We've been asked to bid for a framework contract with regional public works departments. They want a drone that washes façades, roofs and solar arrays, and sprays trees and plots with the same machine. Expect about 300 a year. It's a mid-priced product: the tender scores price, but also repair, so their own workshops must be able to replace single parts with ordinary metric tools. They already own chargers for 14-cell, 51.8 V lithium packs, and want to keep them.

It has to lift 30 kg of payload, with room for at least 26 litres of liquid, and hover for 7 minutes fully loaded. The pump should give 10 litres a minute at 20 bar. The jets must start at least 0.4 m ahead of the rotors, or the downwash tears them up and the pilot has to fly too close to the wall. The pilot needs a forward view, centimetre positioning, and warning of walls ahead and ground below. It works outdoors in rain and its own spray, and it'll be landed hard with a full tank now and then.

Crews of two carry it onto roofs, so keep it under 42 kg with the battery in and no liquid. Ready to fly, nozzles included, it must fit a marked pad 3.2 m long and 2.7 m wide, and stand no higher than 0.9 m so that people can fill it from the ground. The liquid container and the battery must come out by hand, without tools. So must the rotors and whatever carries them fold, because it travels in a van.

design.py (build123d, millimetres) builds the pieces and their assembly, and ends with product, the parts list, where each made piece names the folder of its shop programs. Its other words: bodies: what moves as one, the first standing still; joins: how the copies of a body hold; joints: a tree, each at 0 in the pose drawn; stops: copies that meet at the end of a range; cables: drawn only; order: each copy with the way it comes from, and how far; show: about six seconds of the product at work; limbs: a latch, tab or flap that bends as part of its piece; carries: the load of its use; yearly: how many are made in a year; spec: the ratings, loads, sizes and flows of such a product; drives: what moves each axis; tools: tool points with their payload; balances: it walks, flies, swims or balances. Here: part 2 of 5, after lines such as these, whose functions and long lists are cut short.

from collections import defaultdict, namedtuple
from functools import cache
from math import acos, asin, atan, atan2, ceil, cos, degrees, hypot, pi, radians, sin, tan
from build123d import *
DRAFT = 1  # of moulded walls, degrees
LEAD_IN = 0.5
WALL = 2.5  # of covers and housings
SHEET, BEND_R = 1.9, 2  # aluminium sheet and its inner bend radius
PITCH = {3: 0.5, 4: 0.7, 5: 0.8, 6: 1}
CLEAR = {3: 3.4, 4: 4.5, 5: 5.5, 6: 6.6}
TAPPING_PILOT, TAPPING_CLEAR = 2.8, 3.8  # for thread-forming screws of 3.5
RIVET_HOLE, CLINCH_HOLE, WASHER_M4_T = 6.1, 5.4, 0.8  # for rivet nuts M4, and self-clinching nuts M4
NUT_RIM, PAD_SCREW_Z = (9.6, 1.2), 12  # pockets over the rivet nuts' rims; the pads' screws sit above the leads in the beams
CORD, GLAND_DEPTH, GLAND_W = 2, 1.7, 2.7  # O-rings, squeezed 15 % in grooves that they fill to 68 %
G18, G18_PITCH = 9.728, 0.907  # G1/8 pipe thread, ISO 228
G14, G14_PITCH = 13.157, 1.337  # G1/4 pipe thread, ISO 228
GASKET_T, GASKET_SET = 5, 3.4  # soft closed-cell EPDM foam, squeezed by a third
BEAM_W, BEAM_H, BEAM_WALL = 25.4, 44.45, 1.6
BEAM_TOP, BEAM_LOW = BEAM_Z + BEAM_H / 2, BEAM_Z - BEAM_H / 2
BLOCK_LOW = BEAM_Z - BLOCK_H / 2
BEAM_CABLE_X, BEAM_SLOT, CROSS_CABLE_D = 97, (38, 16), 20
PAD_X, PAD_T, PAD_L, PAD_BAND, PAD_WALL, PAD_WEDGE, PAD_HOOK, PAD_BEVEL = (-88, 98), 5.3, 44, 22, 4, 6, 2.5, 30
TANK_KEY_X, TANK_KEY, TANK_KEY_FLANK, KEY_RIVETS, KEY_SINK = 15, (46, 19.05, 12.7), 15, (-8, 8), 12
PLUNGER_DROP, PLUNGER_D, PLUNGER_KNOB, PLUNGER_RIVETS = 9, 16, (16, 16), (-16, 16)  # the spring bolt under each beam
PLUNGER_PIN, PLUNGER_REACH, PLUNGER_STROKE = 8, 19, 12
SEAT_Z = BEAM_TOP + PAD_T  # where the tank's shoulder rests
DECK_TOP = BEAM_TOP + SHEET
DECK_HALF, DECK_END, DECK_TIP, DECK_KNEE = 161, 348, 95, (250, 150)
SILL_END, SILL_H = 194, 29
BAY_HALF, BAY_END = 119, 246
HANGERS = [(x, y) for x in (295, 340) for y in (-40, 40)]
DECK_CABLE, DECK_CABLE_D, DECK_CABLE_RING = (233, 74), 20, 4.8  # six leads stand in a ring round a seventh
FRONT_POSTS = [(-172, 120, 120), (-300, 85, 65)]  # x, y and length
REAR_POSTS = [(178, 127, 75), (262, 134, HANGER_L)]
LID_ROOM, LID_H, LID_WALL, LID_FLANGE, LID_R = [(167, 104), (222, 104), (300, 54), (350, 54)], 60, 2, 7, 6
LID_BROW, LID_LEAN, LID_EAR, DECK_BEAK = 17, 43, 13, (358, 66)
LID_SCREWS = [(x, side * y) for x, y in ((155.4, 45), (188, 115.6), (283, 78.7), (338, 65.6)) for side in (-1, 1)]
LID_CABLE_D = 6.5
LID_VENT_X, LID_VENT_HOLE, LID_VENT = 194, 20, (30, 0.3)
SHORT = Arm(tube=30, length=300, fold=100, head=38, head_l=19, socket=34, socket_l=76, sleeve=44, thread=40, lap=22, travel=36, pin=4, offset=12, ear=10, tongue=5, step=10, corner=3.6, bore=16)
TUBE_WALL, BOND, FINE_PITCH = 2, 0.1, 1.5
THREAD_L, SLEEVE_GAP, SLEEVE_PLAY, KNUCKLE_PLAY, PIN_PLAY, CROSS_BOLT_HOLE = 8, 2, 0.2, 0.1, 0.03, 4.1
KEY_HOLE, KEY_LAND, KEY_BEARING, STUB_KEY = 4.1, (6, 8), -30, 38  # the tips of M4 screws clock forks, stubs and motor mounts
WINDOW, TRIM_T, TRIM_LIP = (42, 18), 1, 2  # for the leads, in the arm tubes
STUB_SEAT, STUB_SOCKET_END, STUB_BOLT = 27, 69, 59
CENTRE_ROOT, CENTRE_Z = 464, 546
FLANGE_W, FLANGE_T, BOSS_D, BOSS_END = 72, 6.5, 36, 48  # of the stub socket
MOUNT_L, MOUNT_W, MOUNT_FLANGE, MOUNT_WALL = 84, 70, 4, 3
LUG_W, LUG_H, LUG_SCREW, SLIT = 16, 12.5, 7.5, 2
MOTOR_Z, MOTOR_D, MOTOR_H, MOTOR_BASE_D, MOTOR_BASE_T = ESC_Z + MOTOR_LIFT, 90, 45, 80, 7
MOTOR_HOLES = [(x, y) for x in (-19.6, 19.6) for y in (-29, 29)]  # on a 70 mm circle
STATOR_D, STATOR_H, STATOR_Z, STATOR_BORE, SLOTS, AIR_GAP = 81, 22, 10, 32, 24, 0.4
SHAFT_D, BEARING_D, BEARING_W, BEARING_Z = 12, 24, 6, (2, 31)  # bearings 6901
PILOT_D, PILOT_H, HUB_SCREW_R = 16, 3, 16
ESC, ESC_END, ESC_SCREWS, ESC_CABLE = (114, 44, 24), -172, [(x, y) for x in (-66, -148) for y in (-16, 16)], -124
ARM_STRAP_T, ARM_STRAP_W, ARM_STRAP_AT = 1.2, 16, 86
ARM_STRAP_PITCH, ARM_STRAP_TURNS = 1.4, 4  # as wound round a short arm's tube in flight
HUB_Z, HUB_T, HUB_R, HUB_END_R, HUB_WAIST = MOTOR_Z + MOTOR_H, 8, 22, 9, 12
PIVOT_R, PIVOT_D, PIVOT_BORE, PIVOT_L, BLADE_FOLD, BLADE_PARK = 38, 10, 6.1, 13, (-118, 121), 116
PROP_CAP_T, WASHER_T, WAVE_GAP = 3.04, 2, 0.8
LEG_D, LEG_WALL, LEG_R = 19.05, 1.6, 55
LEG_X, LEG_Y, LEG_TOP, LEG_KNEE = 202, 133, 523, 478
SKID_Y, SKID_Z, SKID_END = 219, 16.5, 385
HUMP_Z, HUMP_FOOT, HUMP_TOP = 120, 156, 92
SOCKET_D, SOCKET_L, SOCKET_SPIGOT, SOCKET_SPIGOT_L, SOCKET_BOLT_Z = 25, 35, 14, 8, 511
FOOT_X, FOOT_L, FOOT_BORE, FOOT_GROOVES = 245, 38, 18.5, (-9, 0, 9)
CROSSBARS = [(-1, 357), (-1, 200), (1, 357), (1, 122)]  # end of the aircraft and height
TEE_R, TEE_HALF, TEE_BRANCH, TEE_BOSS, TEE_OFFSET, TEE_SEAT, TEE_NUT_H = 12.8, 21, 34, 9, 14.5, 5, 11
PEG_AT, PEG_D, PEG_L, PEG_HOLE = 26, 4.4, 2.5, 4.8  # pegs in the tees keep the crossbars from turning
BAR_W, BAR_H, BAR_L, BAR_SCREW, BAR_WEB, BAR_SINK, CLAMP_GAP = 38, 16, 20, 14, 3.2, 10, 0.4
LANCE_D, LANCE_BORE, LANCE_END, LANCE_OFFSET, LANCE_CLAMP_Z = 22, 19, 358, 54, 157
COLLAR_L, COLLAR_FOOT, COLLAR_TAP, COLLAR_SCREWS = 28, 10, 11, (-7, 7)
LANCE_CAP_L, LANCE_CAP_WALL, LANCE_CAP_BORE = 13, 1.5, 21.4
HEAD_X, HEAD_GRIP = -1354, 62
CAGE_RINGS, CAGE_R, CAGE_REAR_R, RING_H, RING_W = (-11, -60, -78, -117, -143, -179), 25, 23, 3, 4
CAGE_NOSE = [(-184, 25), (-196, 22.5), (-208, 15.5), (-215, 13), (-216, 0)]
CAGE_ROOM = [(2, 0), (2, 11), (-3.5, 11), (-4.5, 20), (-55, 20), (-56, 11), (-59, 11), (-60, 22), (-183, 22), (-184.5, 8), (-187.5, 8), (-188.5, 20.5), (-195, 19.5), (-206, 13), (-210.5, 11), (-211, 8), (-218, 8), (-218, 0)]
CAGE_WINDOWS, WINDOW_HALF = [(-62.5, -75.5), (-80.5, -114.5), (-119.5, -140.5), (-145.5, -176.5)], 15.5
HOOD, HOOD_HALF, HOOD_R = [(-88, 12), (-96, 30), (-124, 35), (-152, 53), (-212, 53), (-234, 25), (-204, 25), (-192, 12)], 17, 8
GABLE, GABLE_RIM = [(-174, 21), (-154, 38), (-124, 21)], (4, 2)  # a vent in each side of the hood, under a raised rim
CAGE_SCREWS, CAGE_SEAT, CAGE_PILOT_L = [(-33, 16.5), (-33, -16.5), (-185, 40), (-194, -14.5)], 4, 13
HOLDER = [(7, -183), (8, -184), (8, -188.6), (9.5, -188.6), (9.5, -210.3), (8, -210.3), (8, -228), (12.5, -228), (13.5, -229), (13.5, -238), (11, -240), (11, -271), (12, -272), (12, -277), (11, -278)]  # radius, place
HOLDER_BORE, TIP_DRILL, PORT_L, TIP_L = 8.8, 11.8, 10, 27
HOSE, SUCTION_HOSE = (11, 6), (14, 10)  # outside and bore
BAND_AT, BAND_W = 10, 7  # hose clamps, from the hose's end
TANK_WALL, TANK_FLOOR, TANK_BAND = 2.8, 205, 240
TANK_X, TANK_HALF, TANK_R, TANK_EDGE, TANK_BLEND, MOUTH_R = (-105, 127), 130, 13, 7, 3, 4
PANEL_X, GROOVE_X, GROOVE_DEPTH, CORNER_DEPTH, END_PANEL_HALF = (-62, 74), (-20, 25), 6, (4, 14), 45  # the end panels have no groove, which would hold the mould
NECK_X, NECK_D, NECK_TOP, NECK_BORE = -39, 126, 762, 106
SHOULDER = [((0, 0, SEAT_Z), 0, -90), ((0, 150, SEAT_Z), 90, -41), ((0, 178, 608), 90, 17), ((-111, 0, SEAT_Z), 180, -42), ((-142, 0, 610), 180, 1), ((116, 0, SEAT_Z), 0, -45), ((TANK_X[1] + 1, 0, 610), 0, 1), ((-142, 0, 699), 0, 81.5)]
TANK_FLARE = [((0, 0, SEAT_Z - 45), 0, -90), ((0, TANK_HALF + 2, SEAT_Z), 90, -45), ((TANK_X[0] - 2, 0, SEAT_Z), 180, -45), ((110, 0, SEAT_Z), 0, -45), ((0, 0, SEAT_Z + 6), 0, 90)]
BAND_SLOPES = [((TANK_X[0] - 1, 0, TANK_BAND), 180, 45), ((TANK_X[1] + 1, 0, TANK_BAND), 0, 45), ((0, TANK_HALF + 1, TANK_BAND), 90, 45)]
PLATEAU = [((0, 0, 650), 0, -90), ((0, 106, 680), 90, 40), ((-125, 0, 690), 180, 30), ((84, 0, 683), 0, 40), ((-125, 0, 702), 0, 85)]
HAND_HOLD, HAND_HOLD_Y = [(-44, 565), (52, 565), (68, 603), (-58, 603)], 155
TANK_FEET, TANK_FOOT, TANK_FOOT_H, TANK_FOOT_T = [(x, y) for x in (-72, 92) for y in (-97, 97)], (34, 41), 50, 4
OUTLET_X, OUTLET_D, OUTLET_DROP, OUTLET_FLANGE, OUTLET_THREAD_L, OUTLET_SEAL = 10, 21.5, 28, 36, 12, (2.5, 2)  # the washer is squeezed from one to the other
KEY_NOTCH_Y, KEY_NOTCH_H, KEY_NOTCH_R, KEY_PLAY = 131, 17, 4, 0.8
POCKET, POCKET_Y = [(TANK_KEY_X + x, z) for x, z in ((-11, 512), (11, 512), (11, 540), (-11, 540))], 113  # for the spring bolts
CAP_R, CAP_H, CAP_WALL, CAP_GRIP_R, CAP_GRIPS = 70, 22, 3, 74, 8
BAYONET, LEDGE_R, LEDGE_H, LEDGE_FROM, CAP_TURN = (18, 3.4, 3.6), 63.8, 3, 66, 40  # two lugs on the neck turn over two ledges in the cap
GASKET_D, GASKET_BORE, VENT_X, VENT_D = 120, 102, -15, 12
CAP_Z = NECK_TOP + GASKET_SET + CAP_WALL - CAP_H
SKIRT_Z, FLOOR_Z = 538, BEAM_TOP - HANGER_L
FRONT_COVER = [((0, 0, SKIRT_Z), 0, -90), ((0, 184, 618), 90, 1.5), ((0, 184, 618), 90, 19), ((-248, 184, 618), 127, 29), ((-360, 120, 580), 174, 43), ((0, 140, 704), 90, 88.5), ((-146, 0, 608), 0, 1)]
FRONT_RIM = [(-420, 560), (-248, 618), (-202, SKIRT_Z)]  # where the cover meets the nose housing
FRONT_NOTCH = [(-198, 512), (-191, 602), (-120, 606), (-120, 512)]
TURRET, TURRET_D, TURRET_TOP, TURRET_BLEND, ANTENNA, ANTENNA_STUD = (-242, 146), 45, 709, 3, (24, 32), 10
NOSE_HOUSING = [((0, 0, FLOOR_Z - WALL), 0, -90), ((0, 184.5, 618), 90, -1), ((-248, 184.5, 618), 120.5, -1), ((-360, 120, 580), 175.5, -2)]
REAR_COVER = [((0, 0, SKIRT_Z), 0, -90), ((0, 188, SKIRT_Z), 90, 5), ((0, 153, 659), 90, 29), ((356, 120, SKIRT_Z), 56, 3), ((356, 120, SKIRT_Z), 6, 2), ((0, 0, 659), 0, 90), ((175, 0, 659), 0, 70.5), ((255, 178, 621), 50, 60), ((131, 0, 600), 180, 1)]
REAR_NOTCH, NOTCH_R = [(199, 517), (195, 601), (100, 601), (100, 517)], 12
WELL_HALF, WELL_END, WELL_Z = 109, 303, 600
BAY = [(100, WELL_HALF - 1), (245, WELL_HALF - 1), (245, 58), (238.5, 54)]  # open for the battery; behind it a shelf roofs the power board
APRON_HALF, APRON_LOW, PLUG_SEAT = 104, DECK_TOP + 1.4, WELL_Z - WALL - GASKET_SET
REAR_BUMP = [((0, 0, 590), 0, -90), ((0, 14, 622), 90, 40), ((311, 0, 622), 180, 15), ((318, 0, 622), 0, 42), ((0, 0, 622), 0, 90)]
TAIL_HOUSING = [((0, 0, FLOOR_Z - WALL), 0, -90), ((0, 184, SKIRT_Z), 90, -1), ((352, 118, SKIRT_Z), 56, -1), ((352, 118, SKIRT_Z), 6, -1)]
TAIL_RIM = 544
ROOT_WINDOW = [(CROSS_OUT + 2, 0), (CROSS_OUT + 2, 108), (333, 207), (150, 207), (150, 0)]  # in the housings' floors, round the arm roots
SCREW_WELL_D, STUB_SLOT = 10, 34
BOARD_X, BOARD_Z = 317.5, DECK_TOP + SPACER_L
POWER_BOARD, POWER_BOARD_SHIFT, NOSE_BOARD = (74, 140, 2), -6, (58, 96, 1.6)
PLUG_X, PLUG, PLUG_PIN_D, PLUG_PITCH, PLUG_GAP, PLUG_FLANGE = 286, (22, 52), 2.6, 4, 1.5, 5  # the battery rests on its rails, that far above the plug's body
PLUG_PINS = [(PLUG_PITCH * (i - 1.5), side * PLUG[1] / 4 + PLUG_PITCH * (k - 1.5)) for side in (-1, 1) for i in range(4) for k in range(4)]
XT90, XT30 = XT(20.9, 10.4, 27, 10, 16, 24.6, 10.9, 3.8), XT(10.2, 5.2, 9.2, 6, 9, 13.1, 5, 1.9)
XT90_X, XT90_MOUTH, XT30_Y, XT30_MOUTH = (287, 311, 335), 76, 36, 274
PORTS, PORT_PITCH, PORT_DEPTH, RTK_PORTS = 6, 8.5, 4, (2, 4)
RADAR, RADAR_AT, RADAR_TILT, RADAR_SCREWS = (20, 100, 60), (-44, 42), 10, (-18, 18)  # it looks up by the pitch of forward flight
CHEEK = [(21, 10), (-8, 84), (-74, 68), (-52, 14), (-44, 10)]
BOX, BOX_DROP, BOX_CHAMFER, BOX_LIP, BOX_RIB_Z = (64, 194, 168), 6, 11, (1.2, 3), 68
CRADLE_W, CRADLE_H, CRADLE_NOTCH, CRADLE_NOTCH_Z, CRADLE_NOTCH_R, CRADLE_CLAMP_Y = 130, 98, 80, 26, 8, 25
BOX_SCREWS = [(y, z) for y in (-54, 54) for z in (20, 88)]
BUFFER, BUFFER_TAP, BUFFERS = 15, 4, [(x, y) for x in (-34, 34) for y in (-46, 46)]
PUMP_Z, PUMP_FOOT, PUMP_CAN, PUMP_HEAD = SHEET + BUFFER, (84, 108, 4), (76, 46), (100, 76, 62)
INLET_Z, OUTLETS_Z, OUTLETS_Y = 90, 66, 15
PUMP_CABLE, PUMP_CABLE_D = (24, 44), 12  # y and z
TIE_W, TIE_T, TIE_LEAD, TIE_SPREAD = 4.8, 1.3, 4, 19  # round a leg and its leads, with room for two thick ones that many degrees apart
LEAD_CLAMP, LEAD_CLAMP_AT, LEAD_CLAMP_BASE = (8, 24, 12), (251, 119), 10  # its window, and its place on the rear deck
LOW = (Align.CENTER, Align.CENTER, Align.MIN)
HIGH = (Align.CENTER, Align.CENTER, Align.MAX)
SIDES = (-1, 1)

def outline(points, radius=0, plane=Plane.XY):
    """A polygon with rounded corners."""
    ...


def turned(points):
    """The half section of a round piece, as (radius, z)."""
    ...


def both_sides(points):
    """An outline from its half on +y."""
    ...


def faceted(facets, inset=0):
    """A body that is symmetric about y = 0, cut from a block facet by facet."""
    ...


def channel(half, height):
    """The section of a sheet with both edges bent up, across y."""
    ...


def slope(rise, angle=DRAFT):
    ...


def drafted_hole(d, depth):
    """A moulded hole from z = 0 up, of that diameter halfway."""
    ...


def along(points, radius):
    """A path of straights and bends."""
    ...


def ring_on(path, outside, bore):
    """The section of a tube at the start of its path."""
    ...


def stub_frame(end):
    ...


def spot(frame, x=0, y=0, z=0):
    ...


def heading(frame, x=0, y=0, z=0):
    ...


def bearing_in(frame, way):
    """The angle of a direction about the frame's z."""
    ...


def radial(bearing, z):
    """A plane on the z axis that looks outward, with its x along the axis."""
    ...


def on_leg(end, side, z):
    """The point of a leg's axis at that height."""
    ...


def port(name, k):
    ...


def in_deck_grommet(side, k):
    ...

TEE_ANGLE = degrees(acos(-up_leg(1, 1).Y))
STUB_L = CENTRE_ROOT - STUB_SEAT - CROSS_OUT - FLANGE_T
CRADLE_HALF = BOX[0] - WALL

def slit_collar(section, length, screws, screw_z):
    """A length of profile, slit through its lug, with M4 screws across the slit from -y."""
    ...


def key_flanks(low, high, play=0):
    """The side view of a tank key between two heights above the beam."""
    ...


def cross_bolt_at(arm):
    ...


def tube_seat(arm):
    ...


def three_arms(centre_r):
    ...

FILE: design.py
def make_propeller_hub():
    with BuildPart() as hub:
        extrude(three_arms(HUB_R), HUB_T)
        Hole(PILOT_D / 2)
        chamfer(hub.faces().sort_by(Axis.Z)[0].inner_wires()[0].edges(), LEAD_IN)
        with PolarLocations(PIVOT_R, 3):
            Hole(6 / 2)  # M6
        with PolarLocations(HUB_SCREW_R, 3, 60):
            Hole(CLEAR[4] / 2)
    return hub.part


def make_propeller_cap():
    with BuildPart() as cap:
        extrude(three_arms(HUB_WAIST), PROP_CAP_T)
        with PolarLocations(PIVOT_R, 3):
            Hole((PIVOT_BORE + 0.2) / 2)
    return cap.part


def make_blade_bush():
    """Clamped between hub and cap; the blade swings on it"""
    with BuildPart() as bush:
        Cylinder(PIVOT_D / 2, PIVOT_L, align=LOW)
        Hole(PIVOT_BORE / 2)
    return bush.part


# Landing gear


def hoop_corners():
    """The corners of a hoop's centre line, from the front socket to the rear."""
    hump_y = on_leg(1, 1, HUMP_Z).Y
    half = [(LEG_X, LEG_Y, LEG_TOP), (LEG_X, LEG_Y, LEG_KNEE), (SKID_END, SKID_Y, SKID_Z), (HUMP_FOOT, SKID_Y, SKID_Z), (HUMP_TOP, hump_y, HUMP_Z)]
    return [(-x, y, z) for x, y, z in half] + half[::-1]


def make_skid_hoop():
    path = along(hoop_corners(), LEG_R)
    with BuildPart() as hoop:
        sweep(ring_on(path, LEG_D, LEG_D - 2 * LEG_WALL), path)
        with Locations(Plane.XZ.offset(-LEG_Y)):
            with Locations(*[(end * LEG_X, SOCKET_BOLT_Z) for end in SIDES]):
                Cylinder(CLEAR[4] / 2, 2 * LEG_D, mode=Mode.SUBTRACT)
    return hoop.part


def leg_socket_section():
    """Outside from the spigot down, and the bore from its floor down, as (radius, z); the shoulder is z = 0."""
    spigot, top, body, bore = (SOCKET_SPIGOT - 0.1) / 2, SOCKET_SPIGOT_L - 0.5, SOCKET_D / 2, (LEG_D + 0.25) / 2
    outside = [(spigot - 0.5, top), (spigot, top - 0.5), (spigot, 0), (body, 0), (body, 2 - SOCKET_L), (body - 1.5, -SOCKET_L)]
    return outside, [(bore, LEG_TOP - BLOCK_LOW), (bore, 0.5 - SOCKET_L), (bore + 0.5, -SOCKET_L)]


def make_leg_socket():
    outside, inside = leg_socket_section()
    with BuildPart() as socket:
        revolve(turned([(6 / 2, outside[0][1]), *outside, *inside[::-1], (6 / 2, inside[0][1])]), Axis.Z)  # M6 through the spigot
        with Locations(Plane.XZ):
            with Locations((0, SOCKET_BOLT_Z - BLOCK_LOW)):
                Hole(CLEAR[4] / 2)
    return socket.part


def make_foot_sleeve():
    """Along x; it is pushed on over the end of the hoop."""
    half = FOOT_L / 2
    rim = [(-half, SKID_Z - 2), (2 - half, SKID_Z)]
    for x in FOOT_GROOVES:
        rim += [(x - 1.5, SKID_Z), (x - 0.7, SKID_Z - 2), (x + 0.7, SKID_Z - 2), (x + 1.5, SKID_Z)]
    rim += [(half - 2, SKID_Z), (half, SKID_Z - 2), (half, FOOT_BORE / 2), (-half, FOOT_BORE / 2)]
    with BuildPart() as foot:
        revolve(outline(rim), Axis.X)
    return foot.part


def crossbar_half(height):
    return on_leg(1, 1, height).Y - TEE_R


def peg_holes(height):
    return [(0, side * (on_leg(1, 1, height).Y - PEG_AT), 0) for side in SIDES]


def crossbar(height):
    with BuildPart() as bar:
        with BuildSketch(Plane.XZ):
            Circle(LEG_D / 2)
            Circle(LEG_D / 2 - LEG_WALL, mode=Mode.SUBTRACT)
        extrude(amount=crossbar_half(height), both=True)
        with Locations(*peg_holes(height)):
            Hole(PEG_HOLE / 2)
    return bar.part


def make_upper_crossbar():
    return crossbar(CROSSBARS[0][1])


def make_front_crossbar():
    return crossbar(CROSSBARS[1][1])


def make_rear_crossbar():
    return crossbar(CROSSBARS[3][1])


TEE_SKEW = TEE_OFFSET / tan(radians(TEE_ANGLE))
TEE_SCREWS = [(TEE_SKEW + way * TEE_OFFSET / sin(radians(TEE_ANGLE)), TEE_OFFSET) for way in SIDES] + [(0, -TEE_OFFSET)]


def tee_skin(boss_h):
    """The leg runs along x, and the crossbar leaves toward +y."""
    with BuildPart() as skin:
        revolve(outline([(-TEE_HALF - 3, 0), (-TEE_HALF, TEE_R), (TEE_HALF, TEE_R), (TEE_HALF + 3, 0)]), Axis.X)
        branch = Plane.XY.rotated((0, 0, TEE_ANGLE))
        revolve(outline([(0, 0), (0, TEE_R - 0.2), (TEE_BRANCH, TEE_R - 0.2), (TEE_BRANCH + 3, 0)], plane=branch), Axis((0, 0, 0), branch.x_dir))
        with BuildSketch():
            with Locations(*TEE_SCREWS):
                Circle(TEE_BOSS / 2)
        extrude(amount=boss_h, taper=DRAFT)
        with BuildSketch(Plane.XY.offset(boss_h)):
            with Locations(*TEE_SCREWS):
                Circle(3.6)
        extrude(amount=TEE_R, taper=-DRAFT, mode=Mode.SUBTRACT)
        split(bisect_by=Plane.XY.offset(CLAMP_GAP / 2))
    return skin.part


def tee_half(boss_h, hole):
    with BuildPart() as tee:
        add(tee_skin(boss_h))
        Cylinder(LEG_D / 2, 3 * TEE_HALF, rotation=(0, 90, 0), mode=Mode.SUBTRACT)
        with Locations(Rot(0, 0, TEE_ANGLE)):
            Cylinder(LEG_D / 2 - 0.01, 2 * TEE_BRANCH, rotation=(0, 90, 0), align=LOW, mode=Mode.SUBTRACT)
        with Locations(Rot(0, 0, TEE_ANGLE) * Pos(PEG_AT, 0, LEG_D / 2 - PEG_L)):
            Cone(PEG_D / 2 - slope(PEG_L + 1, 2 * DRAFT), PEG_D / 2, PEG_L + 1, align=LOW)
        with Locations(*TEE_SCREWS):
            drafted_hole(hole, boss_h)
    return tee.part


def make_tee_cap():
    return tee_half(TEE_SEAT, TAPPING_CLEAR)


def make_tee_base():
    with BuildPart() as base:
        mirror(tee_half(TEE_NUT_H, TAPPING_PILOT), Plane.XY)
    return base.part


def bar_clamp_section():
    with BuildSketch(Plane.YZ) as section:
        with Locations((0, CLAMP_GAP)):
            Rectangle(BAR_W, BAR_H - CLAMP_GAP, align=(Align.CENTER, Align.MIN))
        fillet(section.vertices(), 0.8)
        Circle(LEG_D / 2, mode=Mode.SUBTRACT)
    return section.sketch


def make_bar_cap():
    with BuildPart() as cap:
        extrude(bar_clamp_section(), BAR_L / 2, both=True)
        with Locations(*[(0, side * BAR_SCREW) for side in SIDES]):
            Hole(CLEAR[4] / 2)
    return cap.part


def make_bar_saddle():
    """The tapped half of a bar clamp. A screw sunk in its groove holds what it carries."""
    with BuildPart() as saddle:
        extrude(bar_clamp_section(), BAR_L / 2, both=True)
        with Locations(*[(0, side * BAR_SCREW) for side in SIDES]):
            Hole(4 / 2)  # M4
        Hole(CLEAR[5] / 2)
        Cylinder(BAR_SINK / 2, BAR_H - BAR_WEB, align=LOW, mode=Mode.SUBTRACT)
    return saddle.part


# Lances


def collar_section():
    with BuildSketch(Plane.YZ) as section:
        Circle(LANCE_D / 2 + MOUNT_WALL)
        Rectangle(LANCE_OFFSET - BAR_H, COLLAR_FOOT, align=(Align.MIN, Align.CENTER))
        Rectangle(LUG_W, LANCE_D / 2 + LUG_H, align=(Align.CENTER, Align.MIN))
        fillet(section.vertices(), 1)
        Circle(LANCE_D / 2, mode=Mode.SUBTRACT)
    return section.sketch


def make_lance_collar():
    with BuildPart() as collar:
        add(slit_collar(collar_section(), COLLAR_L, COLLAR_SCREWS, LANCE_D / 2 + LUG_SCREW))
        with Locations(Plane.XZ.offset(BAR_H - LANCE_OFFSET)):
            Cylinder(5 / 2, COLLAR_TAP, align=LOW, mode=Mode.SUBTRACT)  # M5
            Cylinder((5 - PITCH[5]) / 2, COLLAR_TAP + 3, align=LOW, mode=Mode.SUBTRACT)
    return collar.part


def hood(inset):
    with BuildPart() as body:
        with BuildSketch() as side:
            add(outline(HOOD, HOOD_R))
            if inset:
                offset(amount=-inset)
        extrude(side.sketch, HOOD_HALF - inset, taper=3 * DRAFT)
    return body.part


def cage_skin(screw_side):
    """The half on +z. It stands off the middle, so that the screws draw it onto lance and holder."""
    rim = [(1, 0), (-0.5, CAGE_REAR_R - 2), (-3, CAGE_REAR_R)]
    for x in CAGE_RINGS:
        before, after = (CAGE_REAR_R if x >= CAGE_RINGS[1] else CAGE_R), (CAGE_REAR_R if x > CAGE_RINGS[1] else CAGE_R)
        rim += [(x + RING_W / 2, before), (x + RING_W / 4, after + RING_H), (x - RING_W / 4, after + RING_H), (x - RING_W / 2, after)]
    with BuildPart() as skin:
        revolve(outline(rim + CAGE_NOSE), Axis.X, 180)
        add(hood(0))
        with BuildSketch(Plane.XY.offset(HOOD_HALF)):
            for foot in GABLE[::2]:
                SlotCenterPoint((Vector(foot) + Vector(GABLE[1])) / 2 + Vector(0, GABLE_RIM[0]), Vector(GABLE[1]) + Vector(0, GABLE_RIM[0]), GABLE_RIM[0])
        extrude(amount=GABLE_RIM[1])
        if screw_side:
            with BuildSketch(Plane.XY.offset(CAGE_SEAT)):
                with Locations(*CAGE_SCREWS):
                    Circle(3)
            extrude(amount=CAGE_R, taper=-DRAFT, mode=Mode.SUBTRACT)
        split(bisect_by=Plane.XY.offset(CLAMP_GAP / 2))
    return skin.part


def cage_half(screw_side):
    """Grips the lance's end and the nozzle holder, and guards the hose between them."""
    with BuildPart() as room:
        revolve(outline(CAGE_ROOM), Axis.X, 180)
        add(hood(WALL))
        with BuildSketch():
            with Locations(*CAGE_SCREWS):
                Circle(4.6 if screw_side else 3.4)
        extrude(amount=CAGE_R, taper=-DRAFT, mode=Mode.SUBTRACT)
    with BuildPart() as cage:
        add(cage_skin(screw_side))
        add(room.part, mode=Mode.SUBTRACT)
        for start, end in CAGE_WINDOWS:
            extrude(outline(both_sides([(start, WINDOW_HALF + 1), (end, WINDOW_HALF + 1)]), 3), CAGE_R + RING_H, taper=2 * DRAFT, mode=Mode.SUBTRACT)
        extrude(outline(GABLE, 2, Plane.XY.offset(HOOD_HALF - WALL)), WALL, taper=3 * DRAFT, mode=Mode.SUBTRACT)
        with Locations(*CAGE_SCREWS):
            drafted_hole(*((3.2, CAGE_SEAT) if screw_side else (2.3, CAGE_PILOT_L)))
    return cage.part


def make_nozzle_cage_left():
    return cage_half(True)


def make_nozzle_cage_right():
    with BuildPart() as cage:
        mirror(cage_half(False), Plane.XY)
    return cage.part


def make_nozzle_holder():
    """Along z. G1/8 for the hose tail behind, G1/4 for the washing tip in front."""
    rear, front = HOLDER[0][1], HOLDER[-1][1]
    bore = [(G14 / 2, front), (G14 / 2, front + PORT_L), (TIP_DRILL / 2, front + PORT_L), (TIP_DRILL / 2, front + PORT_L + 4), (HOLDER_BORE / 2, front + PORT_L + 4)]
    bore += [(HOLDER_BORE / 2, rear - PORT_L), (G18 / 2, rear - PORT_L), (G18 / 2, rear)]
    with BuildPart() as holder:
        revolve(turned(HOLDER + bore), Axis.Z)
    return holder.part


# Tank


def tank_plan(half, height, inset, radius=TANK_R):
    with BuildSketch(Plane.XY.offset(height)) as plan:
        add(outline(both_sides(half), radius))
        if inset:
            offset(amount=-inset)
    return plan.sketch


def recesses(points, radius, floor, inset):
    """One in each side of the tank, from that y outward."""
    with BuildPart() as pair:
        with BuildSketch(Plane.XZ.offset(floor - inset)):
            add(outline(points, radius))
            if inset:
                offset(amount=inset)
        extrude(amount=40)
        fillet(pair.edges().group_by(Axis.Y)[-1], TANK_BLEND + inset)
        mirror(about=Plane.XZ)
    return pair.part


def tank_body(inset):
    """The tank's outside, or with an inset its inside."""
    (front, rear), half = TANK_X, TANK_HALF
    groove = [(GROOVE_X[0], half), (GROOVE_X[0] + GROOVE_DEPTH * 1.5, half - GROOVE_DEPTH), (GROOVE_X[1] - GROOVE_DEPTH * 1.5, half - GROOVE_DEPTH), (GROOVE_X[1], half)]
    end_in, side_in = CORNER_DEPTH
    band = [(front, half), *groove, (rear, half)]
    column = [(front, END_PANEL_HALF), (front + end_in, END_PANEL_HALF + 2 * end_in), (front + end_in, half - side_in), (PANEL_X[0] - side_in, half - side_in), (PANEL_X[0], half), *groove,
              (PANEL_X[1], half), (PANEL_X[1] + side_in, half - side_in), (rear - end_in, half - side_in), (rear - end_in, END_PANEL_HALF + 2 * end_in), (rear, END_PANEL_HALF)]
    with BuildPart() as tank:
        extrude(tank_plan(band, TANK_FLOOR + inset, inset, TANK_R + 1), TANK_BAND + 2 * side_in - TANK_FLOOR)
        fillet(tank.edges().group_by(Axis.Z)[0], TANK_EDGE - inset)
        add(faceted(BAND_SLOPES, inset), mode=Mode.INTERSECT)
        extrude(tank_plan(column, TANK_FLOOR + 2 * TANK_EDGE, inset), SEAT_Z + TANK_EDGE - TANK_FLOOR)
        add(faceted(TANK_FLARE, inset))
        for facets in (SHOULDER, PLATEAU):
            shape = faceted(facets, inset)
            add(shape.fillet(TANK_EDGE - inset, shape.edges()))
        with Locations((NECK_X, 0, NECK_TOP - inset)):
            Cylinder(NECK_D / 2 - inset, 100, align=HIGH)
        fillet(tank.edges(Select.NEW), TANK_BLEND + inset)
        for points, floor in ((HAND_HOLD, HAND_HOLD_Y), (POCKET, POCKET_Y)):
            add(recesses(points, TANK_EDGE, floor, inset), mode=Mode.SUBTRACT)
            fillet(tank.edges(Select.NEW), MOUTH_R - inset)
        notch = [(TANK_KEY_X + x, BEAM_TOP + z) for x, z in key_flanks(-KEY_NOTCH_H, KEY_NOTCH_H, KEY_PLAY)]
        add(recesses(notch, KEY_NOTCH_R, KEY_NOTCH_Y, inset), mode=Mode.SUBTRACT)
        if not inset:
            with BuildSketch(Plane((NECK_X, 0, CAP_Z + LEDGE_H))):
                Circle(NECK_D / 2 + BAYONET[1])
                Rectangle(BAYONET[0], 2 * NECK_D, mode=Mode.INTERSECT)
            extrude(amount=BAYONET[2])
    return tank.part


def make_tank():
    with BuildPart() as tank:
        add(tank_body(0))
        add(tank_body(TANK_WALL), mode=Mode.SUBTRACT)
        with Locations((NECK_X, 0, NECK_TOP)):
            Cylinder(NECK_BORE / 2, 4 * TANK_WALL, mode=Mode.SUBTRACT)
        with Locations((OUTLET_X, 0, TANK_FLOOR)):
            Cylinder(OUTLET_D / 2, 4 * TANK_WALL, mode=Mode.SUBTRACT)
    return tank.part


def sector(inner, outer, start, end, z=0):
    with BuildSketch(Plane.XY.offset(z)) as sketch:
        Circle(outer)
        Circle(inner, mode=Mode.SUBTRACT)
        add(outline([(0, 0), *((2 * outer * cos(radians(angle)), 2 * outer * sin(radians(angle))) for angle in (start, end))]), mode=Mode.INTERSECT)
    return sketch.sketch


CAP_BORE_R = CAP_R - CAP_WALL + 0.3
LUG_ANGLE = degrees(asin(BAYONET[0] / 2 / LEDGE_R))
POCKET_FROM, POCKET_TO = 90 - LUG_ANGLE - CAP_TURN, 89.8 + LUG_ANGLE  # the lugs' stops
SKIRT_BORE_R = LEDGE_R + 0.6  # outside the two pockets, so that the cap rides on the lugs until they find their way in


def cap_ledge(turn):
    """Its ramp draws the cap down onto the gasket."""
    with BuildPart() as ledge:
        extrude(sector(LEDGE_R, CAP_BORE_R + 1, turn + LEDGE_FROM, turn + 90 + LUG_ANGLE + 1), LEDGE_H)
        split(bisect_by=Plane(Rot(0, 0, turn + LEDGE_FROM) * Pos(LEDGE_R, 0, LEDGE_H - (GASKET_T - GASKET_SET) - 0.1) * Rot(6, 0, 0)), keep=Keep.BOTTOM)
    return ledge.part


def cap_skin():
    """The steel that forms each ledge passes through a window in the top, outside the gasket"""
    with BuildPart() as skin:
        with BuildSketch():
            Circle(SKIRT_BORE_R + CAP_WALL)
            for turn in (0, 180):
                add(sector(LEDGE_R, CAP_R, turn + POCKET_FROM - 3, turn + POCKET_TO + 2))
            with PolarLocations(CAP_GRIP_R, CAP_GRIPS, 10):
                RectangleRounded(CAP_GRIP_R - LEDGE_R, 4.4, 1.6, align=(Align.MAX, Align.CENTER))
        extrude(amount=CAP_H, taper=DRAFT)
        for turn in (0, 180):
            extrude(sector(LEDGE_R - 0.1, CAP_BORE_R + 0.1, turn + LEDGE_FROM - 0.1, turn + 90 + LUG_ANGLE, 1), CAP_H, taper=-DRAFT, mode=Mode.SUBTRACT)
            add(cap_ledge(turn))
    return skin.part


def make_filler_cap():
    depth, spigot = CAP_H - CAP_WALL, NECK_BORE / 2 - 0.5
    with BuildPart() as room:
        Cone(SKIRT_BORE_R, SKIRT_BORE_R - slope(depth), depth, align=LOW)
        revolve(turned([(spigot, depth), (spigot - 0.2, depth - 7), (spigot - 1.6, depth - 7), (spigot - 2, depth)]), Axis.Z, mode=Mode.SUBTRACT)
        for turn in (0, 180):
            extrude(sector(LEDGE_R - 2, CAP_BORE_R, turn + POCKET_FROM, turn + POCKET_TO), depth, taper=DRAFT * 0.6)
            add(cap_ledge(turn), mode=Mode.SUBTRACT)
    with BuildPart() as cap:
        add(cap_skin())
        add(room.part, mode=Mode.SUBTRACT)
        with Locations((VENT_X, 0)):
            Hole(VENT_D / 2)
    return cap.part


def make_cap_gasket():
    with BuildPart() as gasket:
        with BuildSketch():
            Circle(GASKET_D / 2)
            Circle(GASKET_BORE / 2, mode=Mode.SUBTRACT)
        extrude(amount=GASKET_T)
    return gasket.part


def tank_foot_skin():
    top, low = TANK_FOOT[0] / 2, TANK_FOOT[1] / 2
    with BuildPart() as skin:
        revolve(turned([(0, 0), (low, 0), (top, TANK_FOOT_H), (top - 6, TANK_FOOT_H), (top - 7, TANK_FOOT_H - 1.5), (0, TANK_FOOT_H - 1.5)]), Axis.Z)
    return skin.part


def make_tank_foot():
    """Its rim is spin-welded to the tank's floor, which stays unpierced."""
    with BuildPart() as foot:
        add(tank_foot_skin())
        Cone(TANK_FOOT[1] / 2 - WALL, TANK_FOOT[0] / 2 - WALL, TANK_FOOT_H - TANK_FOOT_T, align=LOW, mode=Mode.SUBTRACT)
    return foot.part


# Covers


def side_cut(points):
    """What lies under a line in the side view."""
    return outline([(points[0][0], FLOOR_Z - 20), *points, (points[-1][0], FLOOR_Z - 20)], plane=Plane.XZ)


def screw_wells(posts, inset):
    """Wells for the cover's screws; their floors rest on the posts."""
    with BuildPart() as wells:
        for x, y, length in posts:
            with Locations(*[(x, side * y, DECK_TOP + length + WALL - inset) for side in SIDES]):
                Cone(SCREW_WELL_D / 2 + inset, SCREW_WELL_D / 2 + inset + slope(40, 3), 40, align=LOW)
    return wells.part


def softened(facets, inset):
    """A faceted cover with its creases rounded; its room runs out through the bottom."""
    (x, y, z), bearing, lean = facets[0]
    shape = faceted([((x, y, z - 2 * inset), bearing, lean), *facets[1:]], inset)
    return shape.fillet(WALL + 1 - inset, [edge for edge in shape.edges() if edge.center().Z > z + 0.1])


def front_cover_body(inset):
    with BuildPart() as body:
        add(softened(FRONT_COVER, inset))
        with Locations(*[(TURRET[0], side * TURRET[1], TURRET_TOP - inset) for side in SIDES]):
            Cone(TURRET_D / 2 - inset + slope(100, 2), TURRET_D / 2 - inset, 100, align=HIGH)
        fillet(body.edges(Select.NEW), TURRET_BLEND + inset)
        add(screw_wells(FRONT_POSTS, inset), mode=Mode.SUBTRACT)
    return body.part


def make_front_cover():
    with BuildPart() as cover:
        add(front_cover_body(0))
        add(front_cover_body(WALL), mode=Mode.SUBTRACT)
        extrude(side_cut(FRONT_RIM), 200, both=True, mode=Mode.SUBTRACT)
        for side in SIDES:
            extrude(outline(FRONT_NOTCH, NOTCH_R, Plane.XZ.offset(side * (DECK_HALF - SHEET - BEND_R))), side * 40, mode=Mode.SUBTRACT)
        extrude(side_cut([(-SILL_END + 20, DECK_TOP + 0.4), (FRONT_NOTCH[2][0], DECK_TOP + 0.4)]), DECK_HALF, both=True, mode=Mode.SUBTRACT)  # the rear wall comes down to the deck
        for x, y, length in FRONT_POSTS:
            with Locations(*[(x, side * y, DECK_TOP + length) for side in SIDES]):
                Cylinder(CLEAR[4] / 2, 3 * WALL, mode=Mode.SUBTRACT)
        with Locations(*[(TURRET[0], side * TURRET[1], TURRET_TOP) for side in SIDES]):
            Cylinder(CLEAR[6] / 2, 3 * WALL, mode=Mode.SUBTRACT)
    return cover.part


def stub_slot(plane, way):
    """A round-ended slot for the short arm's stub, open upward or downward."""
    with BuildSketch(plane) as slot:
        with Locations((0, CENTRE_Z)):
            Circle(STUB_SLOT / 2)
        add(outline([(y, CENTRE_Z + way * z) for z, y in both_sides([(0, STUB_SLOT / 2), (80, STUB_SLOT / 2 + slope(80, 3))])]))
    return slot.sketch


def battery_well(inset):
    with BuildPart() as well:
        plan = outline(both_sides([(100, WELL_HALF + inset), (WELL_END + inset, WELL_HALF + inset)]), 10 + inset, Plane.XY.offset(WELL_Z - inset))
        extrude(plan, 80, taper=-3 * DRAFT)
    return well.part


def rear_cover_body(inset):
    with BuildPart() as body:
        add(softened(REAR_COVER, inset))
        add(faceted(REAR_BUMP, inset))
        add(battery_well(inset), mode=Mode.SUBTRACT)
        add(screw_wells(REAR_POSTS, inset), mode=Mode.SUBTRACT)
    return body.part


def make_rear_cover():
    with BuildPart() as cover:
        add(rear_cover_body(0))
        add(rear_cover_body(WALL), mode=Mode.SUBTRACT)
        extrude(outline(both_sides(BAY), 2, Plane.XY.offset(WELL_Z - WALL - 0.2)), WALL + 0.4, mode=Mode.SUBTRACT)
        with BuildSketch(Plane.XY.offset(WELL_Z - WALL)):
            add(outline(both_sides(BAY), 2))
            offset(amount=WALL - 0.7)
            add(outline(both_sides(BAY), 2), mode=Mode.SUBTRACT)
            with Locations((BAY_END, 0)):
                Rectangle(40, 2 * APRON_HALF, mode=Mode.INTERSECT)
        extrude(amount=APRON_LOW + WALL - WELL_Z, taper=DRAFT * 0.6)  # the apron, down which the shelf drains into the bay
        with BuildSketch(Plane((PLUG_X, 0, WELL_Z))):
            RectangleRounded(PLUG[0] + 1, PLUG[1] + 1, 2.5)
        extrude(amount=-WALL, mode=Mode.SUBTRACT)
        extrude(outline(REAR_NOTCH, NOTCH_R, Plane.XZ), 200, both=True, mode=Mode.SUBTRACT)
        extrude(stub_slot(Plane.YZ.offset(DECK_END), -1), 40, mode=Mode.SUBTRACT)
        for x, y, length in REAR_POSTS:
            with Locations(*[(x, side * y, DECK_TOP + length) for side in SIDES]):
                Cylinder(CLEAR[4] / 2, 3 * WALL, mode=Mode.SUBTRACT)
    return cover.part


def housing_skin(facets, end, top):
    """A tray up to that height, cut away below the skirt where the frame and the arm roots pass."""
    with BuildPart() as skin:
        add(faceted([*facets, ((0, 0, top), 0, 90), ((end * (SILL_END + 6), 0, SKIRT_Z), 90 + end * 90, -3)]))
        extrude(outline([(end * x, y) for x, y in both_sides(ROOT_WINDOW[1:4])], plane=Plane.XY.offset(SKIRT_Z)), -20, taper=-3 * DRAFT, mode=Mode.SUBTRACT)
    return skin.part


def housing(facets, end, top):
    with BuildPart() as tray:
        add(housing_skin(facets, end, top))
        add(faceted(facets, WALL), mode=Mode.SUBTRACT)
        extrude(stub_slot(Plane.YZ.offset(end * DECK_END), 1), end * 40, mode=Mode.SUBTRACT)
        with Locations(*[(end * x, y) for x, y in HANGERS]):
            Cylinder(CLEAR[4] / 2, SKIRT_Z, align=LOW, mode=Mode.SUBTRACT)
    return tray.part


def make_nose_housing():
    with BuildPart() as tray:
        add(housing(NOSE_HOUSING, -1, FRONT_RIM[1][1]))
        above = [(x, z - 0.3) for x, z in FRONT_RIM]
        extrude(outline([*above, (above[-1][0] + 30, above[-1][1]), (above[-1][0] + 30, NECK_TOP), (above[0][0], NECK_TOP)], plane=Plane.XZ), 200, both=True, mode=Mode.SUBTRACT)
    return tray.part


def make_tail_housing():
    return housing(TAIL_HOUSING, 1, TAIL_RIM)


def lid_plan(grown, height=0):
    with BuildSketch(Plane.XY.offset(height)) as plan:
        add(outline(both_sides(LID_ROOM), LID_R))
        if grown:
            offset(amount=grown)
    return plan.sketch


def lid_body(grown):
    with BuildPart() as body:
        extrude(lid_plan(grown, GASKET_SET), LID_H + grown - GASKET_SET, taper=DRAFT)
        split(bisect_by=Plane((LID_ROOM[-1][0], 0, LID_BROW), z_dir=Vector(1, 0, 0).rotate(Axis.Y, -LID_LEAN)).offset(grown), keep=Keep.BOTTOM)
    return body.part


def lid_skin():
    with BuildPart() as skin:
        add(lid_body(LID_WALL))
        with BuildSketch(Plane.XY.offset(GASKET_SET)):
            add(lid_plan(LID_FLANGE))
            with Locations(*LID_SCREWS):
                Circle(LID_EAR / 2)
        extrude(amount=WALL)
    return skin.part

def make_avionics_lid():
    """Its flange squeezes the gasket until the eight feet stand on the deck. The barometer breathes through a membrane in its top"""
    with BuildPart() as lid:
        add(lid_skin())
        add(lid_body(0), mode=Mode.SUBTRACT)
        with Locations(*LID_SCREWS):
            Cone(4.4, 4.4 + slope(GASKET_SET), GASKET_SET, align=LOW)
            drafted_hole(CLEAR[4], GASKET_SET + WALL)
        with Locations(*[(-port("RTK receiver", k).X, -port("RTK receiver", k).Y) for k in RTK_PORTS]):
            Hole(LID_CABLE_D / 2)
        with Locations((LID_VENT_X, 0)):
            Hole(LID_VENT_HOLE / 2)
    return lid.part


def make_lid_vent():
    """A membrane that passes air and no water, with a ring of adhesive"""
    with BuildPart() as vent:
        Cylinder(LID_VENT[0] / 2, LID_VENT[1], align=LOW)
    return vent.part


def make_lid_gasket():
    with BuildPart() as gasket:
        extrude(lid_plan(LID_FLANGE), GASKET_T)
        extrude(lid_plan(0), GASKET_T, mode=Mode.SUBTRACT)
    return gasket.part


def make_plug_gasket():
    """Between the battery plug's flange and the rear cover's shelf"""
    with BuildPart() as gasket:
        with BuildSketch():
            RectangleRounded(*(size + 2 * PLUG_FLANGE for size in PLUG), 2 + PLUG_FLANGE)
            RectangleRounded(*PLUG, 2, mode=Mode.SUBTRACT)
        extrude(amount=GASKET_T)
    return gasket.part


# Pump box and sensor bracket


def box_body(inset):
    """Half of the box, drawn along z from the seam, with y up."""
    depth, half, low, high = BOX[0] - inset, BOX[1] / 2 - inset, inset - BOX_DROP, BOX[2] - BOX_DROP - inset
    cut = BOX_CHAMFER - 0.6 * inset
    with BuildPart() as body:
        extrude(outline([(-half, low), (half, low), (half, high - cut), (half - cut, high), (cut - half, high), (-half, high - cut)], 6 - inset), depth, taper=1.5 * DRAFT)
        fillet(body.edges().group_by(Axis.Z)[-1], 4 - inset)
    return body.part


def box_skin(ribbed):
    """A lip runs over the seam's top and sides, and a rib along each side of the front half."""
    proud, width = BOX_LIP
    with BuildPart() as skin:
        Box(2 * BOX[1], 2 * BOX[2], width, align=(Align.CENTER, Align.MIN, Align.MIN))
        if ribbed:
            with BuildSketch():
                with Locations((0, BOX_RIB_Z)):
                    Rectangle(2 * BOX[1], width + 1)
            extrude(amount=BOX[0] - 2 * width, taper=DRAFT)
        add(box_body(-proud), mode=Mode.INTERSECT)
        add(box_body(0))
    return skin.part


def box_half(ribbed, ports):
    with BuildPart() as half:
        add(box_skin(ribbed))
        add(box_body(WALL), mode=Mode.SUBTRACT)
        notch = CRADLE_CLAMP_Y + BAR_L / 2 + 1
        extrude(outline([(-notch - 1, -1), (notch + 1, -1), (notch, BAR_W / 2 + 1), (-notch, BAR_W / 2 + 1)], plane=Plane.XZ), BOX_DROP + 2, mode=Mode.SUBTRACT)
        with Locations(*BOX_SCREWS):
            Hole(CLEAR[4] / 2)
        for x, y, d in ports:
            with Locations((x, y)):
                Hole(d / 2)
    return half.part


def make_pump_box_front():
    return box_half(True, [(0, PUMP_Z + INLET_Z, METER_D + 4), (-PUMP_CABLE[0], PUMP_CABLE[1], PUMP_CABLE_D)])


def make_pump_box_rear():
    return box_half(False, [(side * OUTLETS_Y, PUMP_Z + OUTLETS_Z, 18) for side in SIDES])


CRADLE_HOLES = [(side * CRADLE_CLAMP_Y, way * BAR_SCREW) for side in SIDES for way in SIDES] + [(y, x) for x, y in BUFFERS]


def make_pump_cradle():
    """The crossbar runs along x; the box's halves are screwed to nuts in the two uprights"""
    with BuildPart() as cradle:
        extrude(channel(CRADLE_HALF, CRADLE_H), CRADLE_W / 2, both=True)
        with Locations(*CRADLE_HOLES):
            Hole(CLEAR[4] / 2)
        with BuildSketch(Plane.XZ):
            with Locations((0, CRADLE_NOTCH_Z)):
                RectangleRounded(CRADLE_NOTCH, CRADLE_H, CRADLE_NOTCH_R, align=(Align.CENTER, Align.MIN))
        extrude(amount=BOX[0], both=True, mode=Mode.SUBTRACT)
        with Locations(*[Plane.XZ.location * Pos(x, z) for x, z in BOX_SCREWS]):
            Hole(CLINCH_HOLE / 2)
    return cradle.part


BRACKET_HALF = RADAR[1] / 2 + SHEET
RADAR_FRAME = Pos(RADAR_AT[0], 0, RADAR_AT[1]) * Rot(0, RADAR_TILT, 0)
CHEEK_HOLES = [(spot(RADAR_FRAME, z=z).X, spot(RADAR_FRAME, z=z).Z) for z in RADAR_SCREWS]


def make_radar_bracket():
    with BuildPart() as bracket:
        extrude(channel(BRACKET_HALF, 100), 100, both=True)
        extrude(outline([(CHEEK[0][0], 0), *CHEEK, (CHEEK[-1][0], 0)], plane=Plane.XZ), BRACKET_HALF, both=True, mode=Mode.INTERSECT)
        with Locations((-BAR_SCREW, 0), (BAR_SCREW, 0)):
            Hole(CLEAR[4] / 2)
        with Locations(*[Plane.XZ.location * Pos(x, z) for x, z in CHEEK_HOLES]):
            Hole(CLEAR[4] / 2)
    return bracket.part


# Boards


def board(size, shift):
    with BuildPart() as laminate:
        with BuildSketch():
            with Locations((shift, 0)):
                RectangleRounded(*size[:2], 3)
        extrude(amount=size[2])
        with Locations(*[(x - BOARD_X, y) for x, y in HANGERS]):
            Hole(4.3 / 2)
    return laminate.part


def make_power_board():
    """Takes the battery's plug, and feeds the six speed controllers, the pump and the avionics"""
    with BuildPart() as laminate:
        add(board(POWER_BOARD, POWER_BOARD_SHIFT))
        with Locations(*[(PLUG_X - BOARD_X + x, y) for x, y in PLUG_PINS]):
            Hole(PLUG_PIN_D / 2)
        with Locations(*[(x - BOARD_X, side * (XT90_MOUTH - XT90.pins)) for x in XT90_X for side in SIDES]):
            with GridLocations(XT90.pitch, 0, 2, 1):
                Hole(XT90.hole / 2)
        with Locations(*[(XT30_MOUTH + XT30.pins - BOARD_X, side * XT30_Y) for side in SIDES]):
            with GridLocations(0, XT30.pitch, 1, 2):
                Hole(XT30.hole / 2)
    return laminate.part


def make_nose_board():
    """Makes 12 V for the radars and the RTK receiver, passes the battery's rail on to radio and power module, and shares out the motor signals"""
    return board(NOSE_BOARD, 0)


# Bought: fasteners


@cache
def cap_screw(d, length):
    """ISO 4762"""
    head, key = {4: (7, 3), 5: (8.5, 4), 6: (10, 5)}[d]
    with BuildPart() as screw:
        revolve(turned([(0, -length), (0.38 * d, -length), (d / 2, 0.12 * d - length), (d / 2, 0), (head / 2, 0), (head / 2, 0.9 * d), (head / 2 - 0.1 * d, d), (0, d)]), Axis.Z)
        with BuildSketch(Plane.XY.offset(d)):
            RegularPolygon(key / 2, 6, major_radius=False)
        extrude(amount=-0.55 * d, mode=Mode.SUBTRACT)
    return screw.part


@cache
def button_screw(d, length):
    """ISO 7380"""
    head, high, key = 1.9 * d, 0.55 * d, {3: 2, 4: 2.5, 5: 3, 6: 4}[d]
    with BuildPart() as screw:
        revolve(turned([(0, -length), (0.38 * d, -length), (d / 2, 0.12 * d - length), (d / 2, 0), (head / 2, 0), (head / 2, 0.15 * high), (0.45 * head, 0.4 * high), (0.6 * key, high), (0, high)]), Axis.Z)
        with BuildSketch(Plane.XY.offset(high)):
            RegularPolygon(key / 2, 6, major_radius=False)
        extrude(amount=-0.6 * high, mode=Mode.SUBTRACT)
    return screw.part


@cache
def tapping_screw(d, length):
    head, high = 1.89 * d, 0.83 * d
    with BuildPart() as screw:
        revolve(turned([(0, -length), (0.1 * d, -length), (d / 2, 0.8 * d - length), (d / 2, 0), (head / 2, 0), (head / 2, 0.58 * high), (0.34 * head, high), (0, high)]), Axis.Z)
        with Locations((0, 0, high)):
            for turn in (0, 90):
                Box(d, 0.2 * d, 0.5 * high, rotation=(0, 0, turn), align=HIGH, mode=Mode.SUBTRACT)
    return screw.part


@cache
def lock_nut(d):
    """ISO 10511"""
    flats, hexagon, high = {4: (7, 3.2, 5), 5: (8, 4.7, 6.2)}[d]
    with BuildPart() as nut:
        with BuildSketch():
            RegularPolygon(flats / 2, 6, major_radius=False)
        extrude(amount=hexagon)
        Cylinder(0.45 * flats, high, align=LOW)
        Hole(d / 2)
    return nut.part


@cache
def ring(outside, bore, length):
    """Washers, spacers and bearings."""
    with BuildPart() as part:
        Cylinder(outside / 2, length, align=LOW)
        Hole(bore / 2)
    return part.part


POST_TAP = 10


@cache
def post(length):
    """A hexagon spacer, tapped M4 at both ends."""
    with BuildPart() as spacer:
        with BuildSketch():
            RegularPolygon(7 / 2, 6, major_radius=False)
        extrude(amount=length)
        with Locations((0, 0, POST_TAP / 2), (0, 0, length - POST_TAP / 2)):
            Cylinder(4 / 2, POST_TAP, mode=Mode.SUBTRACT)
    return spacer.part


@cache
def hinge_pin(arm):
    """ISO 8734"""
    r, length, lead = arm.pin / 2, 2 * arm.ear, arm.pin / 10
    with BuildPart() as pin:
        revolve(turned([(0, 0), (r - lead, 0), (r, lead), (r, length - lead), (r - lead, length), (0, length)]), Axis.Z)
    return pin.part


@cache
def o_ring(bore):
    with BuildPart() as rubber:
        Torus((bore + CORD) / 2, CORD / 2)
    return rubber.part


def make_rivet_nut():
    """As set in the beam's wall, which lies from z = 0 down."""
    back = -BEAM_WALL
    with BuildPart() as nut:
        revolve(turned([(2.2, 1), (4.5, 1), (4.5, 0), (3, 0), (3, back), (4.2, back), (4.2, back - 1.8), (3, back - 1.8), (3, -7.5), (2, -7.5), (2, -3.5), (2.2, -3.5)]), Axis.Z)
    return nut.part


def make_clinch_nut():
    with BuildPart() as nut:
        revolve(turned([(2, -0.9), (CLINCH_HOLE / 2, -0.9), (CLINCH_HOLE / 2, 0), (3.95, 0), (3.95, 2), (2, 2)]), Axis.Z)
    return nut.part


@cache
def hose_clamp(hose):
    """A band with one ear, as closed into the hose."""
    bore = hose[0] - 0.6
    with BuildPart() as band:
        with BuildSketch():
            Circle(bore / 2 + 0.6)
            Rectangle(4, bore / 2 + 3, align=(Align.CENTER, Align.MIN))
            Rectangle(2.8, bore / 2 + 2.4, align=(Align.CENTER, Align.MIN), mode=Mode.SUBTRACT)
            Circle(bore / 2, mode=Mode.SUBTRACT)
        extrude(amount=BAND_W)
    return band.part


def make_cable_tie():
    """As closed round a leg along z, and the leads on its +x side."""
    def round_bundle(grown):
        with BuildSketch() as plan:
            Circle(LEG_D / 2 + grown)
            with Locations((LEG_D / 2, 0)):
                Circle(TIE_LEAD + 1 + grown)
            make_hull()
        return plan.sketch

    with BuildPart() as tie:
        extrude(round_bundle(TIE_T), TIE_W / 2, both=True)
        with Locations((0, -LEG_D / 2 - 2.8)):
            Box(8, 5.6, 7.9)
        extrude(round_bundle(0), TIE_W, both=True, mode=Mode.SUBTRACT)
    return tie.part


def make_arm_strap():
    """Along z, wound up in half turns about two centres."""
    step = ARM_STRAP_PITCH / 2
    with BuildPart() as strap:
        for k in range(2 * ARM_STRAP_TURNS):
            bore = SHORT.tube / 2 + k * step
            with BuildSketch():
                with Locations((k % 2 * step, 0)):
                    Circle(bore + ARM_STRAP_T)
                    Circle(bore, mode=Mode.SUBTRACT)
                split(bisect_by=Plane.XZ, keep=Keep.TOP if k % 2 else Keep.BOTTOM)
            extrude(amount=ARM_STRAP_W)
    return strap.part


def lead_clamp(window):
    length, width, height = window
    with BuildPart() as clamp:
        Box(length, width + 3, LEAD_CLAMP_BASE + height + 1.5, align=LOW)
        with Locations((0, 0, LEAD_CLAMP_BASE)):
            Box(length, width, height, align=LOW, mode=Mode.SUBTRACT)
        with Locations((0, 0, 2)):
            Box(length, width, LEAD_CLAMP_BASE - 3.5, align=LOW, mode=Mode.SUBTRACT)
    return clamp.part


@cache
def grommet(hole, bore, panel, hook=3):
    """The panel lies from z = 0 down; the hook snaps out behind it."""
    r, flange = hole / 2, 2
    with BuildPart() as rubber:
        revolve(turned([(bore / 2, flange), (r + 2, flange), (r + 3, 0), (r, 0), (r, -panel), (r + hook, -panel), (r + hook - 1, -panel - flange), (bore / 2, -panel - flange)]), Axis.Z)
    return rubber.part


def deck_grommet(side):
    """Split, so that it closes round leads that have their plugs on, each in a tight hole of its own"""
    leads = DECK_LEADS[side]
    with BuildPart() as rubber:
        add(grommet(DECK_CABLE_D, leads[0], SHEET))
        for k, d in enumerate(leads[1:], 1):
            with Locations(in_deck_grommet(side, k)):
                Hole(d / 2)
    return rubber.part


def make_beam_grommet():
    """Oblong; the beam's wall lies from z = 0 down."""
    with BuildPart() as rubber:
        for grown, start, depth in ((4, 0, 2), (0, 0, -BEAM_WALL), (4, -BEAM_WALL, -2)):
            with BuildSketch(Plane.XY.offset(start)):
                SlotOverall(*(size + grown for size in BEAM_SLOT))
            extrude(amount=depth)
        with BuildSketch():
            SlotOverall(*(size - 3 for size in BEAM_SLOT))
        extrude(amount=5, both=True, mode=Mode.SUBTRACT)
    return rubber.part


def plunger_section(grown, room):
    """The pin with its collar, along y from its tip; room lengthens the collar's place."""
    r, tip, collar = PLUNGER_PIN / 2 + grown, -BEAM_W / 2 - PLUNGER_REACH, -PLUNGER_STROKE / 2 - 1
    return outline([(0, tip), (r - 1, tip), (r, tip + 1), (r, collar), (r + 1, collar), (r + 1, collar + 2 + room), (r, collar + 2 + room), (r, BEAM_W / 2 + 2), (0, BEAM_W / 2 + 2)])


def make_spring_bolt_body():
    """The pin's axis is y, outward."""
    with BuildPart() as body:
        with BuildSketch(Plane.XZ):
            Circle(PLUNGER_D / 2)
            Rectangle(PLUNGER_D, PLUNGER_DROP, align=(Align.CENTER, Align.MIN))
            with Locations((0, PLUNGER_DROP)):
                Rectangle(TANK_KEY[0], PAD_WALL, align=(Align.CENTER, Align.MAX))
        extrude(amount=BEAM_W / 2, both=True)
        revolve(plunger_section(0.04, PLUNGER_STROKE), Axis.Y, mode=Mode.SUBTRACT)
        with Locations(*[(x, 0) for x in PLUNGER_RIVETS]):
            Hole(CLEAR[4] / 2)
        with Locations(*[(x, 0, PLUNGER_DROP) for x in PLUNGER_RIVETS]):
            Cylinder(NUT_RIM[0] / 2, NUT_RIM[1], align=HIGH, mode=Mode.SUBTRACT)
    return body.part


def make_spring_bolt_pin():
    """Its spring holds it in the tank's pocket. Pulled out and given a quarter turn, it rests there, and leaves both hands free for the tank."""
    (d, length), start = PLUNGER_KNOB, BEAM_W / 2 + 1
    with BuildPart() as pin:
        revolve(plunger_section(0, 0), Axis.Y)
        revolve(outline([(0, start), (5, start), (5, start + length / 2), (d / 2, start + length - 5), (d / 2, start + length - 1.5), (d / 2 - 1.5, start + length), (0, start + length)]), Axis.Y)
    return pin.part


def make_rubber_mount():
    with BuildPart() as mount:
        Cylinder(BUFFER / 2, BUFFER, align=LOW)
        with Locations((0, 0, BUFFER_TAP / 2), (0, 0, BUFFER - BUFFER_TAP / 2)):
            Cylinder(4 / 2, BUFFER_TAP, mode=Mode.SUBTRACT)
    return mount.part


# Bought: carbon tubes, cut and drilled to drawing


def carbon_tube(d, length):
    with BuildPart() as tube:
        Cylinder(d / 2, length, align=LOW)
        chamfer(tube.edges().filter_by(GeomType.CIRCLE), LEAD_IN)
        Hole(d / 2 - TUBE_WALL)
    return tube.part


def arm_tube(station):
    """Along z in the hinge's frame. Its window and key hole look the way of that arm's motor."""
    arm, up = station.arm, bearing_in(station.hinge, heading(station.motor, z=1))
    with BuildPart() as tube:
        with Locations((0, 0, tube_seat(arm))):
            add(carbon_tube(arm.tube, arm.length + MOUNT_L / 2 - tube_seat(arm)))
        with Locations(Plane.XZ.location * Pos(0, cross_bolt_at(arm))):
            Hole(CROSS_BOLT_HOLE / 2)
        with Locations(radial(up, arm.length)):
            Cylinder(KEY_HOLE / 2, arm.tube, align=LOW, mode=Mode.SUBTRACT)
        with BuildSketch(radial(up, arm.length + ESC_CABLE)):
            SlotOverall(*WINDOW)
        extrude(amount=arm.tube, mode=Mode.SUBTRACT)
    return tube.part


def window_trim(arm):
    """A rubber channel round the window's edge; the tube runs along z, and the window looks to +x."""
    bore, length = arm.tube - 2 * TUBE_WALL, 2 * WINDOW[0]
    with BuildPart() as trim:
        with BuildSketch(radial(0, 0)):
            SlotOverall(*(size + 2 * TRIM_LIP for size in WINDOW))
            SlotOverall(*(size - 2 * TRIM_T for size in WINDOW), mode=Mode.SUBTRACT)
        extrude(amount=arm.tube)
        with Locations((0, 0, -length / 2)):
            add(ring(arm.tube + 2 * TRIM_T, bore - 2 * TRIM_T, length), mode=Mode.INTERSECT)
        with BuildPart(mode=Mode.SUBTRACT):
            with Locations((0, 0, -length / 2)):
                add(ring(arm.tube, bore, length))
            with BuildSketch(radial(0, 0)):
                SlotOverall(*WINDOW)
            extrude(amount=arm.tube, mode=Mode.SUBTRACT)
    return trim.part


def make_stub_tube():
    """Along z, from its seat in the fork inward. It has a key hole for the tail and one for the nose."""
    with BuildPart() as tube:
        add(carbon_tube(SHORT.tube, STUB_L))
        with Locations(Plane.XZ.location * Pos(0, STUB_BOLT - STUB_SEAT)):
            Hole(CROSS_BOLT_HOLE / 2)
        with Locations(*[radial(bearing_in(stub_frame(end), UP), STUB_L + FLANGE_T - STUB_KEY) for end in SIDES]):
            Cylinder(KEY_HOLE / 2, SHORT.tube, align=LOW, mode=Mode.SUBTRACT)
    return tube.part


LANCE_START = HEAD_X - HEAD_GRIP


def make_lance():
    return ring(LANCE_D, LANCE_BORE, LANCE_END - LANCE_START)


def make_lance_cap():
    """Along z from the lance's rear end; it keeps the hose off the tube's edge."""
    bore, outer = LANCE_CAP_BORE / 2, LANCE_D / 2 + LANCE_CAP_WALL
    with BuildPart() as cap:
        revolve(turned([(bore, -LANCE_CAP_L), (outer, -LANCE_CAP_L), (outer, 1), (outer - 2, 3), (HOSE[0] / 2, 3), (HOSE[0] / 2, 0), (bore, 0)]), Axis.Z)
    return cap.part


# Bought: drives


def make_motor_base():
    """The foot, and the tube that carries the stator outside and the two bearings inside."""
    top = BEARING_Z[1] + BEARING_W
    seats = [(BEARING_D / 2, top), (BEARING_D / 2, BEARING_Z[1]), (BEARING_D / 2 - 2, BEARING_Z[1]), (BEARING_D / 2 - 2, BEARING_Z[0] + BEARING_W), (BEARING_D / 2, BEARING_Z[0] + BEARING_W), (BEARING_D / 2, 0)]
    with BuildPart() as base:
        revolve(turned([(MOTOR_BASE_D / 2, 0), (MOTOR_D / 2 - 1, 3), (MOTOR_D / 2 - 1, MOTOR_BASE_T), (STATOR_BORE / 2, MOTOR_BASE_T), (STATOR_BORE / 2, top), *seats]), Axis.Z)
        with Locations(*MOTOR_HOLES):
            Hole(4 / 2)
        with PolarLocations(28, 4):
            Hole(8)  # cooling air
    return base.part


def make_motor_stator():
    """The laminations, with a coil on each tooth"""
    with BuildPart() as stator:
        with Locations((0, 0, STATOR_Z)):
            add(ring(STATOR_D, STATOR_BORE, STATOR_H))
        with Locations((0, 0, STATOR_Z - 2.5)):
            add(ring(STATOR_D - 4, STATOR_D - 30, STATOR_H + 5))
        with PolarLocations(STATOR_D / 2, SLOTS):
            Box(32, 1.8, 3 * MOTOR_H, mode=Mode.SUBTRACT)
    return stator.part
